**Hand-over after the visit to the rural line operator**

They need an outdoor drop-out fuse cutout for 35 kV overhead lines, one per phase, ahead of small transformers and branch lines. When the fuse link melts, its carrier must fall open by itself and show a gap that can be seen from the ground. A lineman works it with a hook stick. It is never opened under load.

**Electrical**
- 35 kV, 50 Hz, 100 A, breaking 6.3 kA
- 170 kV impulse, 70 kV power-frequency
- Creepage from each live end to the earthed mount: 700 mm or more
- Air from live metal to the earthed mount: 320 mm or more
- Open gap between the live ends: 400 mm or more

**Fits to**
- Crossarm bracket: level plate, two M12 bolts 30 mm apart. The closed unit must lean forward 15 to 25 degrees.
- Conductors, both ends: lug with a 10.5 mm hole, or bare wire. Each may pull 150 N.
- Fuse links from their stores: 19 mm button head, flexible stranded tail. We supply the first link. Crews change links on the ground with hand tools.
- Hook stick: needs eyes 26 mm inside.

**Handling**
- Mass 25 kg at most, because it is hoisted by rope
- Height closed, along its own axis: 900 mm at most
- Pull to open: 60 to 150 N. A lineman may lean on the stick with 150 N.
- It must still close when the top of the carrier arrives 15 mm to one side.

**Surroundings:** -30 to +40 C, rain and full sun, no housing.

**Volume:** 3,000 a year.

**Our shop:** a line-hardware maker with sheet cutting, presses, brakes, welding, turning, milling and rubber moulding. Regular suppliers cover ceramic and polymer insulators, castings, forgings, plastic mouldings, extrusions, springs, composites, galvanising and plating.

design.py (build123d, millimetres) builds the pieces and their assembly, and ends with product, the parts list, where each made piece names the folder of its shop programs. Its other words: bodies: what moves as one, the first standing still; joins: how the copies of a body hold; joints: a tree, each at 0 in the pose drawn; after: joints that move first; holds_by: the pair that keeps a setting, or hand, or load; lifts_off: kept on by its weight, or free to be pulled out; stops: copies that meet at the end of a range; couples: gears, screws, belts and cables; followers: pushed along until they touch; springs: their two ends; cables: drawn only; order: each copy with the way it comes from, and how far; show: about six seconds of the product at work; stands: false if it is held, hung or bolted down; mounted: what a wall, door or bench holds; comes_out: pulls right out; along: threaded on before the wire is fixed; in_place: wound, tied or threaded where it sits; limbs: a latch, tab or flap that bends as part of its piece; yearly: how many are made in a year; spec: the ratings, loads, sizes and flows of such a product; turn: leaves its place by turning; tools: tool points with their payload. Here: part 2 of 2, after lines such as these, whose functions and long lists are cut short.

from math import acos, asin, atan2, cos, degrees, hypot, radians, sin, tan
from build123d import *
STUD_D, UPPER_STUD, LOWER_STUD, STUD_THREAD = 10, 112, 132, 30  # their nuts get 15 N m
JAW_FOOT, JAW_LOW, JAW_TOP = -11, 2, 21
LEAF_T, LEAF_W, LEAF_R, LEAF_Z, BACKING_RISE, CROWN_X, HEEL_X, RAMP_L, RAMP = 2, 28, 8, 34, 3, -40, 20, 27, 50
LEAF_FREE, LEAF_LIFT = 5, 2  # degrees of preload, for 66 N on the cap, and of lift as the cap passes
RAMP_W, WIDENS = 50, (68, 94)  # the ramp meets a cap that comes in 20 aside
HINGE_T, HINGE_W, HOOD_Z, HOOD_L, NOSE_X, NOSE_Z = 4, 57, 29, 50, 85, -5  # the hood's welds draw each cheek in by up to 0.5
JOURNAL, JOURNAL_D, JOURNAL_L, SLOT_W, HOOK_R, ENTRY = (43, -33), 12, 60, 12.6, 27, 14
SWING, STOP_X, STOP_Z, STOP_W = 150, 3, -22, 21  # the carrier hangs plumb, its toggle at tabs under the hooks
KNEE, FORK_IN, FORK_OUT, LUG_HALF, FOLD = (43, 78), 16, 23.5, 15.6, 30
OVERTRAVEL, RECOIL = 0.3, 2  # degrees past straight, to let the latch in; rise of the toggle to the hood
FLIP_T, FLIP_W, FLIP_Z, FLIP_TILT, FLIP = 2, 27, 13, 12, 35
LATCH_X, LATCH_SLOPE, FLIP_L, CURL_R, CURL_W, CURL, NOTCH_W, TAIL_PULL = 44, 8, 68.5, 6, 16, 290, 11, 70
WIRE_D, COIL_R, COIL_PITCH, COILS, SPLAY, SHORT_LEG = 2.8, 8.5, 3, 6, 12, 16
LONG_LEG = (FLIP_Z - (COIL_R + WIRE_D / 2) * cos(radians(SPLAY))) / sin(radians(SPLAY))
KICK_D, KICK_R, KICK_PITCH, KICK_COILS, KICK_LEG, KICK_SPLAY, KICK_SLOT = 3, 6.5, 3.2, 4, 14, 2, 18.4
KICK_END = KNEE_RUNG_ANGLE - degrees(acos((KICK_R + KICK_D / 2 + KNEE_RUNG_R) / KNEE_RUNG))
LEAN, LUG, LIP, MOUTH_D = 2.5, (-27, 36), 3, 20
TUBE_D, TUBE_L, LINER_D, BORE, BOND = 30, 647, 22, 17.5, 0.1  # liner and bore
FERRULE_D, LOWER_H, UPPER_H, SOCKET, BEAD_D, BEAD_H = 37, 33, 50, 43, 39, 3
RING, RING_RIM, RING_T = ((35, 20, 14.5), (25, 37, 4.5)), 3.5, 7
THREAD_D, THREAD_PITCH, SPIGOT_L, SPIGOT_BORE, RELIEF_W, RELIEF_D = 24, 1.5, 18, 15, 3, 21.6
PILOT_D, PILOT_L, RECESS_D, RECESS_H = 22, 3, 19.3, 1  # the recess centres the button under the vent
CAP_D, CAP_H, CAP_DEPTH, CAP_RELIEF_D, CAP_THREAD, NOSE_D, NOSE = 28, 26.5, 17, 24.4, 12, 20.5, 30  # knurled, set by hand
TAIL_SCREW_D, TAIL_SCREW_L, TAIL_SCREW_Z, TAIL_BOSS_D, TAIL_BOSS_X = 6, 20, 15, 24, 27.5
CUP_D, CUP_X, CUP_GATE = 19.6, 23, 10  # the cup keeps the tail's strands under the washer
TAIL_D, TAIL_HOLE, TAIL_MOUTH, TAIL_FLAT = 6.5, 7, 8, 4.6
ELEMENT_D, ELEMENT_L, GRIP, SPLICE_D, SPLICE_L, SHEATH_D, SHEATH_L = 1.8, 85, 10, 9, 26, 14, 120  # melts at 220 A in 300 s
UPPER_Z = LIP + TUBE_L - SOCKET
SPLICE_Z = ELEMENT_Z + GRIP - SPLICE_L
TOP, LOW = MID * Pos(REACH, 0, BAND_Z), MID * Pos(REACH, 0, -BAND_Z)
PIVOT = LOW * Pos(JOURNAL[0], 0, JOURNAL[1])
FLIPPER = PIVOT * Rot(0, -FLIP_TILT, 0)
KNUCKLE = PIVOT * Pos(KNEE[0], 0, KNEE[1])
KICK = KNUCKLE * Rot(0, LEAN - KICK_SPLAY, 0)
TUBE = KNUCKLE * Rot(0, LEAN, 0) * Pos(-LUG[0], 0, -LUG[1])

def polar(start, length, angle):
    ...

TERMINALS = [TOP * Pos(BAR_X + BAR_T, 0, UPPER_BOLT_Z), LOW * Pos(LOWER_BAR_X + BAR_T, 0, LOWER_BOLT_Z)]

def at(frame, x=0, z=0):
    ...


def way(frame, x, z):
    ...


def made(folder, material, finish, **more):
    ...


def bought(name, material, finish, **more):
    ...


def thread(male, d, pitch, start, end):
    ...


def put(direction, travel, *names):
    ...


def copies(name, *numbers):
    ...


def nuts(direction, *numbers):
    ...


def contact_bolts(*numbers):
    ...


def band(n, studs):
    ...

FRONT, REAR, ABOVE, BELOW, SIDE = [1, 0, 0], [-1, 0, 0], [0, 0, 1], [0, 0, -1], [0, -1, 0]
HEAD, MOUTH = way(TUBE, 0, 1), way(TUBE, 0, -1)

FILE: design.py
STEEL, STAINLESS, SPRING_STEEL = "mild steel S235", "stainless steel 304", "stainless spring steel 301"
STRONG_STEEL, ZINC = "structural steel S355", "zinc steel"  # cold-forming grade S355MC of EN 10149-2
COPPER, CAST_BRASS, BRONZE = "copper ETP", "brass CC754S", "bronze CuAl10"

product = {
    "name": "35 kV outdoor drop-out fuse cutout",
    "yearly": 3000,
    "pieces": {
        "Insulator": made("insulator", "porcelain", "#4a9ab0 glaze"),
        "Clamp half": made("clamp_half", STRONG_STEEL, ZINC),
        "Tang": made("tang", STRONG_STEEL, ZINC),
        "Bracket": made("bracket", STRONG_STEEL, ZINC),
        "Saddle pad": made("saddle_pad", "aluminium 1050-H14", "aluminium"),
        "Band": made("band", STEEL, ZINC),
        "Upper stud": made("upper_stud", STEEL, ZINC, threads=thread(True, STUD_D, 1.5, UPPER_STUD - STUD_THREAD, UPPER_STUD)),
        "Lower stud": made("lower_stud", STEEL, ZINC, threads=thread(True, STUD_D, 1.5, LOWER_STUD - STUD_THREAD, LOWER_STUD)),
        "Spacer": made("spacer", STEEL, "black paint"),
        "Contact jaw": made("contact_jaw", "beryllium copper", "copper"),
        "Left guide spring": made("left_guide_spring", SPRING_STEEL, "stainless steel"),
        "Right guide spring": made("right_guide_spring", SPRING_STEEL, "stainless steel"),
        "Backing spring": made("backing_spring", SPRING_STEEL, "stainless steel"),
        "Latch leaf": made("latch_leaf", SPRING_STEEL, "stainless steel"),
        "Backing leaf": made("backing_leaf", SPRING_STEEL, "stainless steel"),
        "Nut plate": made("nut_plate", STAINLESS, "stainless steel"),
        "Upper terminal": made("upper_terminal", COPPER, "copper"),
        "Terminal strap": made("terminal_strap", COPPER, "copper"),
        "Lower terminal": made("lower_terminal", COPPER, "copper"),
        "Conductor clamp": made("conductor_clamp", COPPER, "copper"),
        "Hinge": made("hinge", STRONG_STEEL, ZINC),
        "Toggle": made("toggle", BRONZE, "brass"),  # grade CC333G, which yields at 250 MPa or more
        "Journal pin": made("journal_pin", BRONZE, "brass"),
        "Toggle rivet": made("toggle_rivet", "phosphor bronze", "copper", set=True),
        "Buffer": made("buffer", "rubber PU", "black rubber"),  # 80 Shore A
        "Drop-out spring": made("dropout_spring", SPRING_STEEL, "stainless steel"),
        "Flipper": made("flipper", STAINLESS, "stainless steel"),
        "Flipper spring": made("flipper_spring", SPRING_STEEL, "stainless steel"),
        "Lower ferrule": made("lower_ferrule", CAST_BRASS, "brass"),
        "Upper ferrule": made("upper_ferrule", CAST_BRASS, "brass",
                              threads=thread(True, THREAD_D, THREAD_PITCH, UPPER_H + RELIEF_W, UPPER_H + SPIGOT_L - PILOT_L)),
        "Fuse tube": made("fuse_tube", "insulation winding", "#dedb8c paint"),  # glass cloth and epoxy
        "Arc liner": made("arc_liner", "insulation winding", "#8c4a3a plastic"),  # vulcanised fibre tube
        "Cap": made("cap", "brass C360", "brass", threads=thread(False, THREAD_D, THREAD_PITCH, 0, CAP_THREAD)),
        "Vent disc": made("vent_disc", COPPER, "copper"),
        "Link button": made("link_button", COPPER, "tin"),
        "Fuse element": made("fuse_element", "fine silver", "silver"),
        "Link splice": made("link_splice", COPPER, "tin"),
        "Link sheath": made("link_sheath", "insulation winding", "#d8d2c4 plastic"),  # vulcanised fibre tube
        "Front sleeve": bought("heat-shrink sleeving 40/20, 110 long", "rubber EPDM", "#0a9450 rubber"),
        "Rear sleeve": bought("heat-shrink sleeving 40/20, 24 long", "rubber EPDM", "#0a9450 rubber"),
        "Band sleeve": bought("heat-shrink sleeving 25/12, 196 long", "rubber EPDM", "black rubber"),
        "Clamp bolt": bought("carriage bolt DIN 603 M10x60, fully threaded, A2", STAINLESS, "stainless steel",
                             threads=thread(True, 10, 1.5, -7, -60)),
        "Terminal bolt": bought("carriage bolt DIN 603 M10x30, A2", STAINLESS, "stainless steel",
                                threads=thread(True, 10, 1.5, -5, -30)),
        "Lap bolt": bought("ISO4017 M10x25", STAINLESS, "stainless steel"),
        "Washer M10": bought("ISO7089 M10", STAINLESS, "stainless steel"),
        "Lock washer M10": bought("spring lock washer DIN 127 B10", STAINLESS, "stainless steel"),
        "Nut M10": bought("ISO4032 M10", STAINLESS, "stainless steel"),
        "Contact bolt": bought("ISO4017 M6x25", STAINLESS, "stainless steel"),
        "Conical washer M10": bought("conical spring washer DIN 6796 10", STAINLESS, "stainless steel"),
        "Conical washer M6": bought("conical spring washer DIN 6796 6", STAINLESS, "stainless steel"),
        "Ferrule pin": bought("coiled spring pin ISO 8750 3x30", STAINLESS, "stainless steel"),
        "Link tail": bought("tinned stranded copper rope 25 mm2 of 0.1 wires, 800 long", COPPER, "tin"),  # trimmed once clamped
        "Tail washer": bought("serrated conical lock washer NF E 25-511 L6", STAINLESS, "stainless steel"),
        "Tail screw": bought("ISO4026 M6x20", STAINLESS, "stainless steel"),
        "Tail nut": bought("ISO4032 M6", STAINLESS, "stainless steel"),
    },
    "bodies": {
        "base": ["Insulator-1"],
        "toggle": ["Toggle-1", "Journal pin-1", "Toggle rivet-1", "Buffer-1", "Flipper spring-1", "Drop-out spring-1"],
        "flipper": ["Flipper-1"],
        "carrier": ["Fuse tube-1", "Arc liner-1", "Lower ferrule-1", "Upper ferrule-1", *copies("Ferrule pin", 1, 2, 3),
                    "Cap-1", "Vent disc-1", "Link button-1", "Fuse element-1", "Link sheath-1",
                    "Link tail-1", "Tail washer-1", "Tail screw-1", "Tail nut-1"],
        "tail": ["Link splice-1"],
    },
    "joins": [
        ["Tang-1", "Clamp half-1", "weld"],  # MAG fillets
        ["Hinge-1", "Bracket-2", "weld"],  # all round; the hood is welded to the cheeks as well
        *[[stud, "Band-1", "weld"] for stud in copies("Upper stud", 1, 2)],  # flash butt welds over the whole section, dressed
        *[[stud, "Band-2", "weld"] for stud in copies("Lower stud", 1, 2)],
        *[[pad, "Insulator-1", "glue"] for pad in copies("Saddle pad", 1, 2)],  # bedded on the glaze with epoxy
        # All five sleeves are shrunk on by heat, after galvanising
        *[[sleeve, "Clamp half-1", "press"] for sleeve in copies("Rear sleeve", 1, 2)],
        ["Front sleeve-1", "Clamp half-2", "press"],
        *[[f"Band sleeve-{n}", f"Band-{n}", "press"] for n in (1, 2)],
        ["Journal pin-1", "Toggle-1", "press"],  # on its knurl, in a fixture that sets the flats
        ["Toggle rivet-1", "Toggle-1", "stake"],
        ["Buffer-1", "Toggle-1", "snap"],
        *[[name, "Fuse tube-1", "glue"] for name in ("Arc liner-1", "Lower ferrule-1", "Upper ferrule-1")],
        ["Ferrule pin-1", "Lower ferrule-1", "press"],
        *[[pin, "Upper ferrule-1", "press"] for pin in copies("Ferrule pin", 2, 3)],
        ["Vent disc-1", "Cap-1", "solder"],
        ["Fuse element-1", "Link button-1", "crimp"],
        ["Link sheath-1", "Link button-1", "glue"],
    ],
    "joints": [
        {"name": "swing", "type": "hinge", "on": "base", "moves": "toggle", "at": at(PIVOT), "axis": [0, 1, 0],
         "range": [0, SWING], "holds_by": ["latch", "Cap-1"], "lifts_off": True},  # out of the hooks, once it is open
        {"name": "flip", "type": "hinge", "on": "toggle", "moves": "flipper", "at": at(PIVOT), "axis": [0, 1, 0],
         "range": [0, FLIP]},
        {"name": "fold", "type": "hinge", "on": "toggle", "moves": "carrier", "at": at(KNUCKLE), "axis": [0, -1, 0],
         "range": [-OVERTRAVEL, FOLD], "after": {"flip": FLIP, "swing": 2 * FOLD}, "holds_by": "load"},
        # The splice is crimped on the element, and comes free only when that melts
        {"name": "melt", "type": "slide", "on": "carrier", "moves": "tail", "at": at(TUBE, 0, SPLICE_Z), "axis": MOUTH,
         "range": [0, TAIL_PULL], "comes_out": True, "holds_by": ["Link splice-1", "Fuse element-1"]},
    ],
    "stops": [
        {"joint": "swing", "at": 0, "between": ["Cap-1", "latch"]},
        {"joint": "swing", "at": SWING, "between": ["Toggle-1", "Hinge-1"]},
        {"joint": "flip", "at": 0, "between": ["Flipper-1", "Lower ferrule-1"]},
        {"joint": "flip", "at": FLIP, "between": ["Flipper-1", "Toggle-1"]},
        {"joint": "fold", "at": -OVERTRAVEL, "between": ["Lower ferrule-1", "Buffer-1"]},
        {"joint": "fold", "at": FOLD, "between": ["Lower ferrule-1", "Toggle-1"]},
    ],
    "couples": [{"follows": "melt", "drive": "flip", "ratio": TAIL_PULL / FLIP, "cable": True}],  # a mean ratio
    # Both leaves bend along their whole length
    "limbs": [{"name": name, "of": of, "box": [[21, -RAMP_W, JAW_TOP + 1], [190, RAMP_W, 90]],
               "at": at(TOP, 21, z + LEAF_T / 2), "axis": [0, -1, 0], "range": [-LEAF_FREE, LEAF_LIFT]}
              for name, of, z in (("latch", "Latch leaf-1", LEAF_Z), ("backing", "Backing leaf-1", LEAF_Z + BACKING_RISE))],
    "followers": [{"joint": "latch", "between": ["latch", "Cap-1"], "toward": -1},
                  {"joint": "backing", "between": ["backing", "latch"], "toward": -1}],
    "springs": [{"copy": "Flipper spring-1", "from": ["toggle", at(FLIPPER, COIL_R, -SHORT_LEG)],
                 "to": ["flipper", at(FLIPPER, *polar(polar((0, 0), COIL_R, 90 - SPLAY), LONG_LEG, 180 - SPLAY))]},
                {"copy": "Drop-out spring-1", "to": ["carrier", at(KICK, KICK_R, -KICK_LEG)],
                 "from": ["toggle", at(KNUCKLE, *polar(polar((0, 0), KICK_R, KICK_END), KICK_LEG, KICK_END + 90))]}],
    # The free length of the link's bare copper tail, which is crimped in the splice and carries the current
    "cables": [{"d": TAIL_D, "finish": "tin", "through": [
        ["tail", at(TUBE, 0, SPLICE_Z + GRIP), MOUTH],
        ["carrier", at(TUBE, (TAIL_D - BORE) / 2, LIP), MOUTH],
        *[["flipper", at(FLIPPER, *polar((FLIP_L, FLIP_Z + FLIP_T - CURL_R), CURL_R + TAIL_D / 2, a)),
           way(FLIPPER, *polar((0, 0), 1, a + 90))] for a in (160, 235, 305)],
        ["carrier", at(TUBE, FERRULE_D / 2 + 2, -2), way(TUBE, 1, 1)],
        ["carrier", at(TUBE, CUP_X + TAIL_FLAT / 2, TAIL_SCREW_Z - 3), HEAD]]}],
    "order": [
        {"put": ["Insulator-1"]},
        {"group": "rear half", "steps": [{"put": ["Clamp half-1"]}, put(REAR, 20, "Tang-1"),
                                         {"put": copies("Rear sleeve", 1, 2), "along": "Clamp half-1"}]},
        {"group": "front half", "steps": [{"put": ["Clamp half-2"]}, {"put": ["Front sleeve-1"], "along": "Clamp half-2"}]},
        put(REAR, 80, "@rear half"), put(FRONT, 80, "@front half"),
        put(FRONT, 70, *copies("Clamp bolt", 1, 2)), *nuts(REAR, 1, 2),
        {"group": "upper end", "steps": [
            {"put": ["Bracket-1"]}, put(FRONT, 20, "Left guide spring-1", "Right guide spring-1"), put(ABOVE, 40, "Contact jaw-1"),
            put(ABOVE, 40, "Upper terminal-1"), put(ABOVE, 90, "Latch leaf-1"), put(ABOVE, 90, "Backing leaf-1"),
            put(BELOW, 30, "Nut plate-1"), *contact_bolts(1, 2)]},
        {"group": "lower jaw", "steps": [{"put": ["Backing spring-1"]}, put(ABOVE, 40, "Contact jaw-2")]},
        {"group": "lower terminal", "steps": [
            {"put": ["Terminal strap-1"]}, put(BELOW, 20, "Lower terminal-1"), put(BELOW, 50, "Lap bolt-1"),
            put(ABOVE, 30, "Conical washer M10-3"), put(ABOVE, 30, "Nut M10-9")]},
        {"group": "lower end", "steps": [
            {"put": ["Bracket-2"]}, put(FRONT, 20, "Hinge-1"), put(FRONT, 100, "@lower jaw"),
            put(BELOW, 80, "@lower terminal"), put(BELOW, 70, "Nut plate-2"), *contact_bolts(3, 4)]},
        put(FRONT, 30, *copies("Saddle pad", 1, 2)),
        band(1, "Upper stud"), put(ABOVE, 45, "@band 1"), put(FRONT, 110, "@upper end"), *nuts(FRONT, 3, 4),
        band(2, "Lower stud"), put(BELOW, 45, "@band 2"), put(FRONT, 130, "@lower end"),
        put(FRONT, 39, *copies("Spacer", 1, 2)), *nuts(FRONT, 5, 6),
        put(FRONT, 32, *copies("Terminal bolt", 1, 2)), put(REAR, 40, *copies("Conductor clamp", 1, 2)),
        put(REAR, 30, *copies("Conical washer M10", 1, 2)), put(REAR, 30, *copies("Nut M10", 7, 8)),
        {"group": "toggle", "steps": [{"put": ["Toggle-1"]}, put(FRONT, 30, "Buffer-1")]},
        {"group": "flipper", "steps": [{"put": ["Flipper-1"]}, put(way(FLIPPER, 0, -1), 30, "Flipper spring-1")]},
        {"group": "link", "steps": [{"put": ["Link button-1"]}, put(MOUTH, 15, "Fuse element-1"),
                                    put(MOUTH, 15, "Link splice-1"), put(MOUTH, 110, "Link sheath-1")]},
        {"group": "cap", "steps": [{"put": ["Cap-1"]}, put(MOUTH, 20, "Vent disc-1")]},
        {"group": "carrier", "steps": [
            {"put": ["Arc liner-1"]}, {"put": ["Fuse tube-1"], "in_place": "wound"}, put(MOUTH, 50, "Lower ferrule-1"),
            put(HEAD, 50, "Upper ferrule-1"), put(SIDE, 35, *copies("Ferrule pin", 1, 2, 3)),
            put(way(TUBE, 1, 0), 15, "Tail screw-1"), put(REAR, 35, "Drop-out spring-1"),
            put(REAR, 60, "@toggle"), put(SIDE, 60, "Toggle rivet-1"),
            {**put(REAR, 90, "@flipper"), "turn": {"at": at(PIVOT), "axis": [0, 1, 0], "angle": FLIP_TILT}},
            put(SIDE, 60, "Journal pin-1"),
            put(HEAD, 200, "@link"), put(HEAD, 20, "@cap"),
            {"put": ["Link tail-1"], "in_place": "wound"},  # comes with the link, and goes round the stud
            put(way(TUBE, 1, 0), 10, "Tail washer-1"), put(way(TUBE, 1, 0), 10, "Tail nut-1")]},
        {"put": ["@carrier"], "turn": {"at": at(PIVOT), "axis": [0, 1, 0], "angle": SWING - 2},
         "path": [[0, 0, NOSE_Z - ENTRY / 2 - JOURNAL[1]], [90, 0, 0]]},
    ],
    "show": [{"move": {"flip": FLIP}, "seconds": 0.7}, {"move": {"swing": SWING, "fold": FOLD}, "seconds": 2},
             {"move": {"fold": 0}, "seconds": 0.8}, {"move": {"flip": 0}, "seconds": 0.7},
             {"move": {"swing": 0}, "seconds": 1.8}],
    "stands": False,
    "mounted": ["Tang-1"],
    "spec": {"volts": 35000, "amps": 100, "hz": 50, "ka": 6.3, "bil_kv": 170, "watts_lost": 15, "cooling": "AN", "ip": "IP00",
             "grams": 21500, "use": "outdoor", "celsius": [-30, 40],
             "loads": [{"on": "Upper ferrule-1", "newtons": 150, "way": [1, 0, -1], "at": at(TUBE, RING[0][0], UPPER_Z + 4)},
                       {"on": "Upper terminal-1", "newtons": 150, "way": REAR, "at": at(TERMINALS[0])},
                       {"on": "Lower terminal-1", "newtons": 150, "way": REAR, "at": at(TERMINALS[1])},
                       {"joint": "swing", "newton_metres": 130}],  # the knock of the fall, through rivet and buffer
             "mates": [["Terminal bolt-1", "stud M10"], ["Terminal bolt-2", "stud M10"], ["Tang-1", "holes 30"]],
             "swap": {"pull": [1, 0, 0], "grip": "Upper ferrule-1", "release": "latch", "live": True, "tools": True}},
}
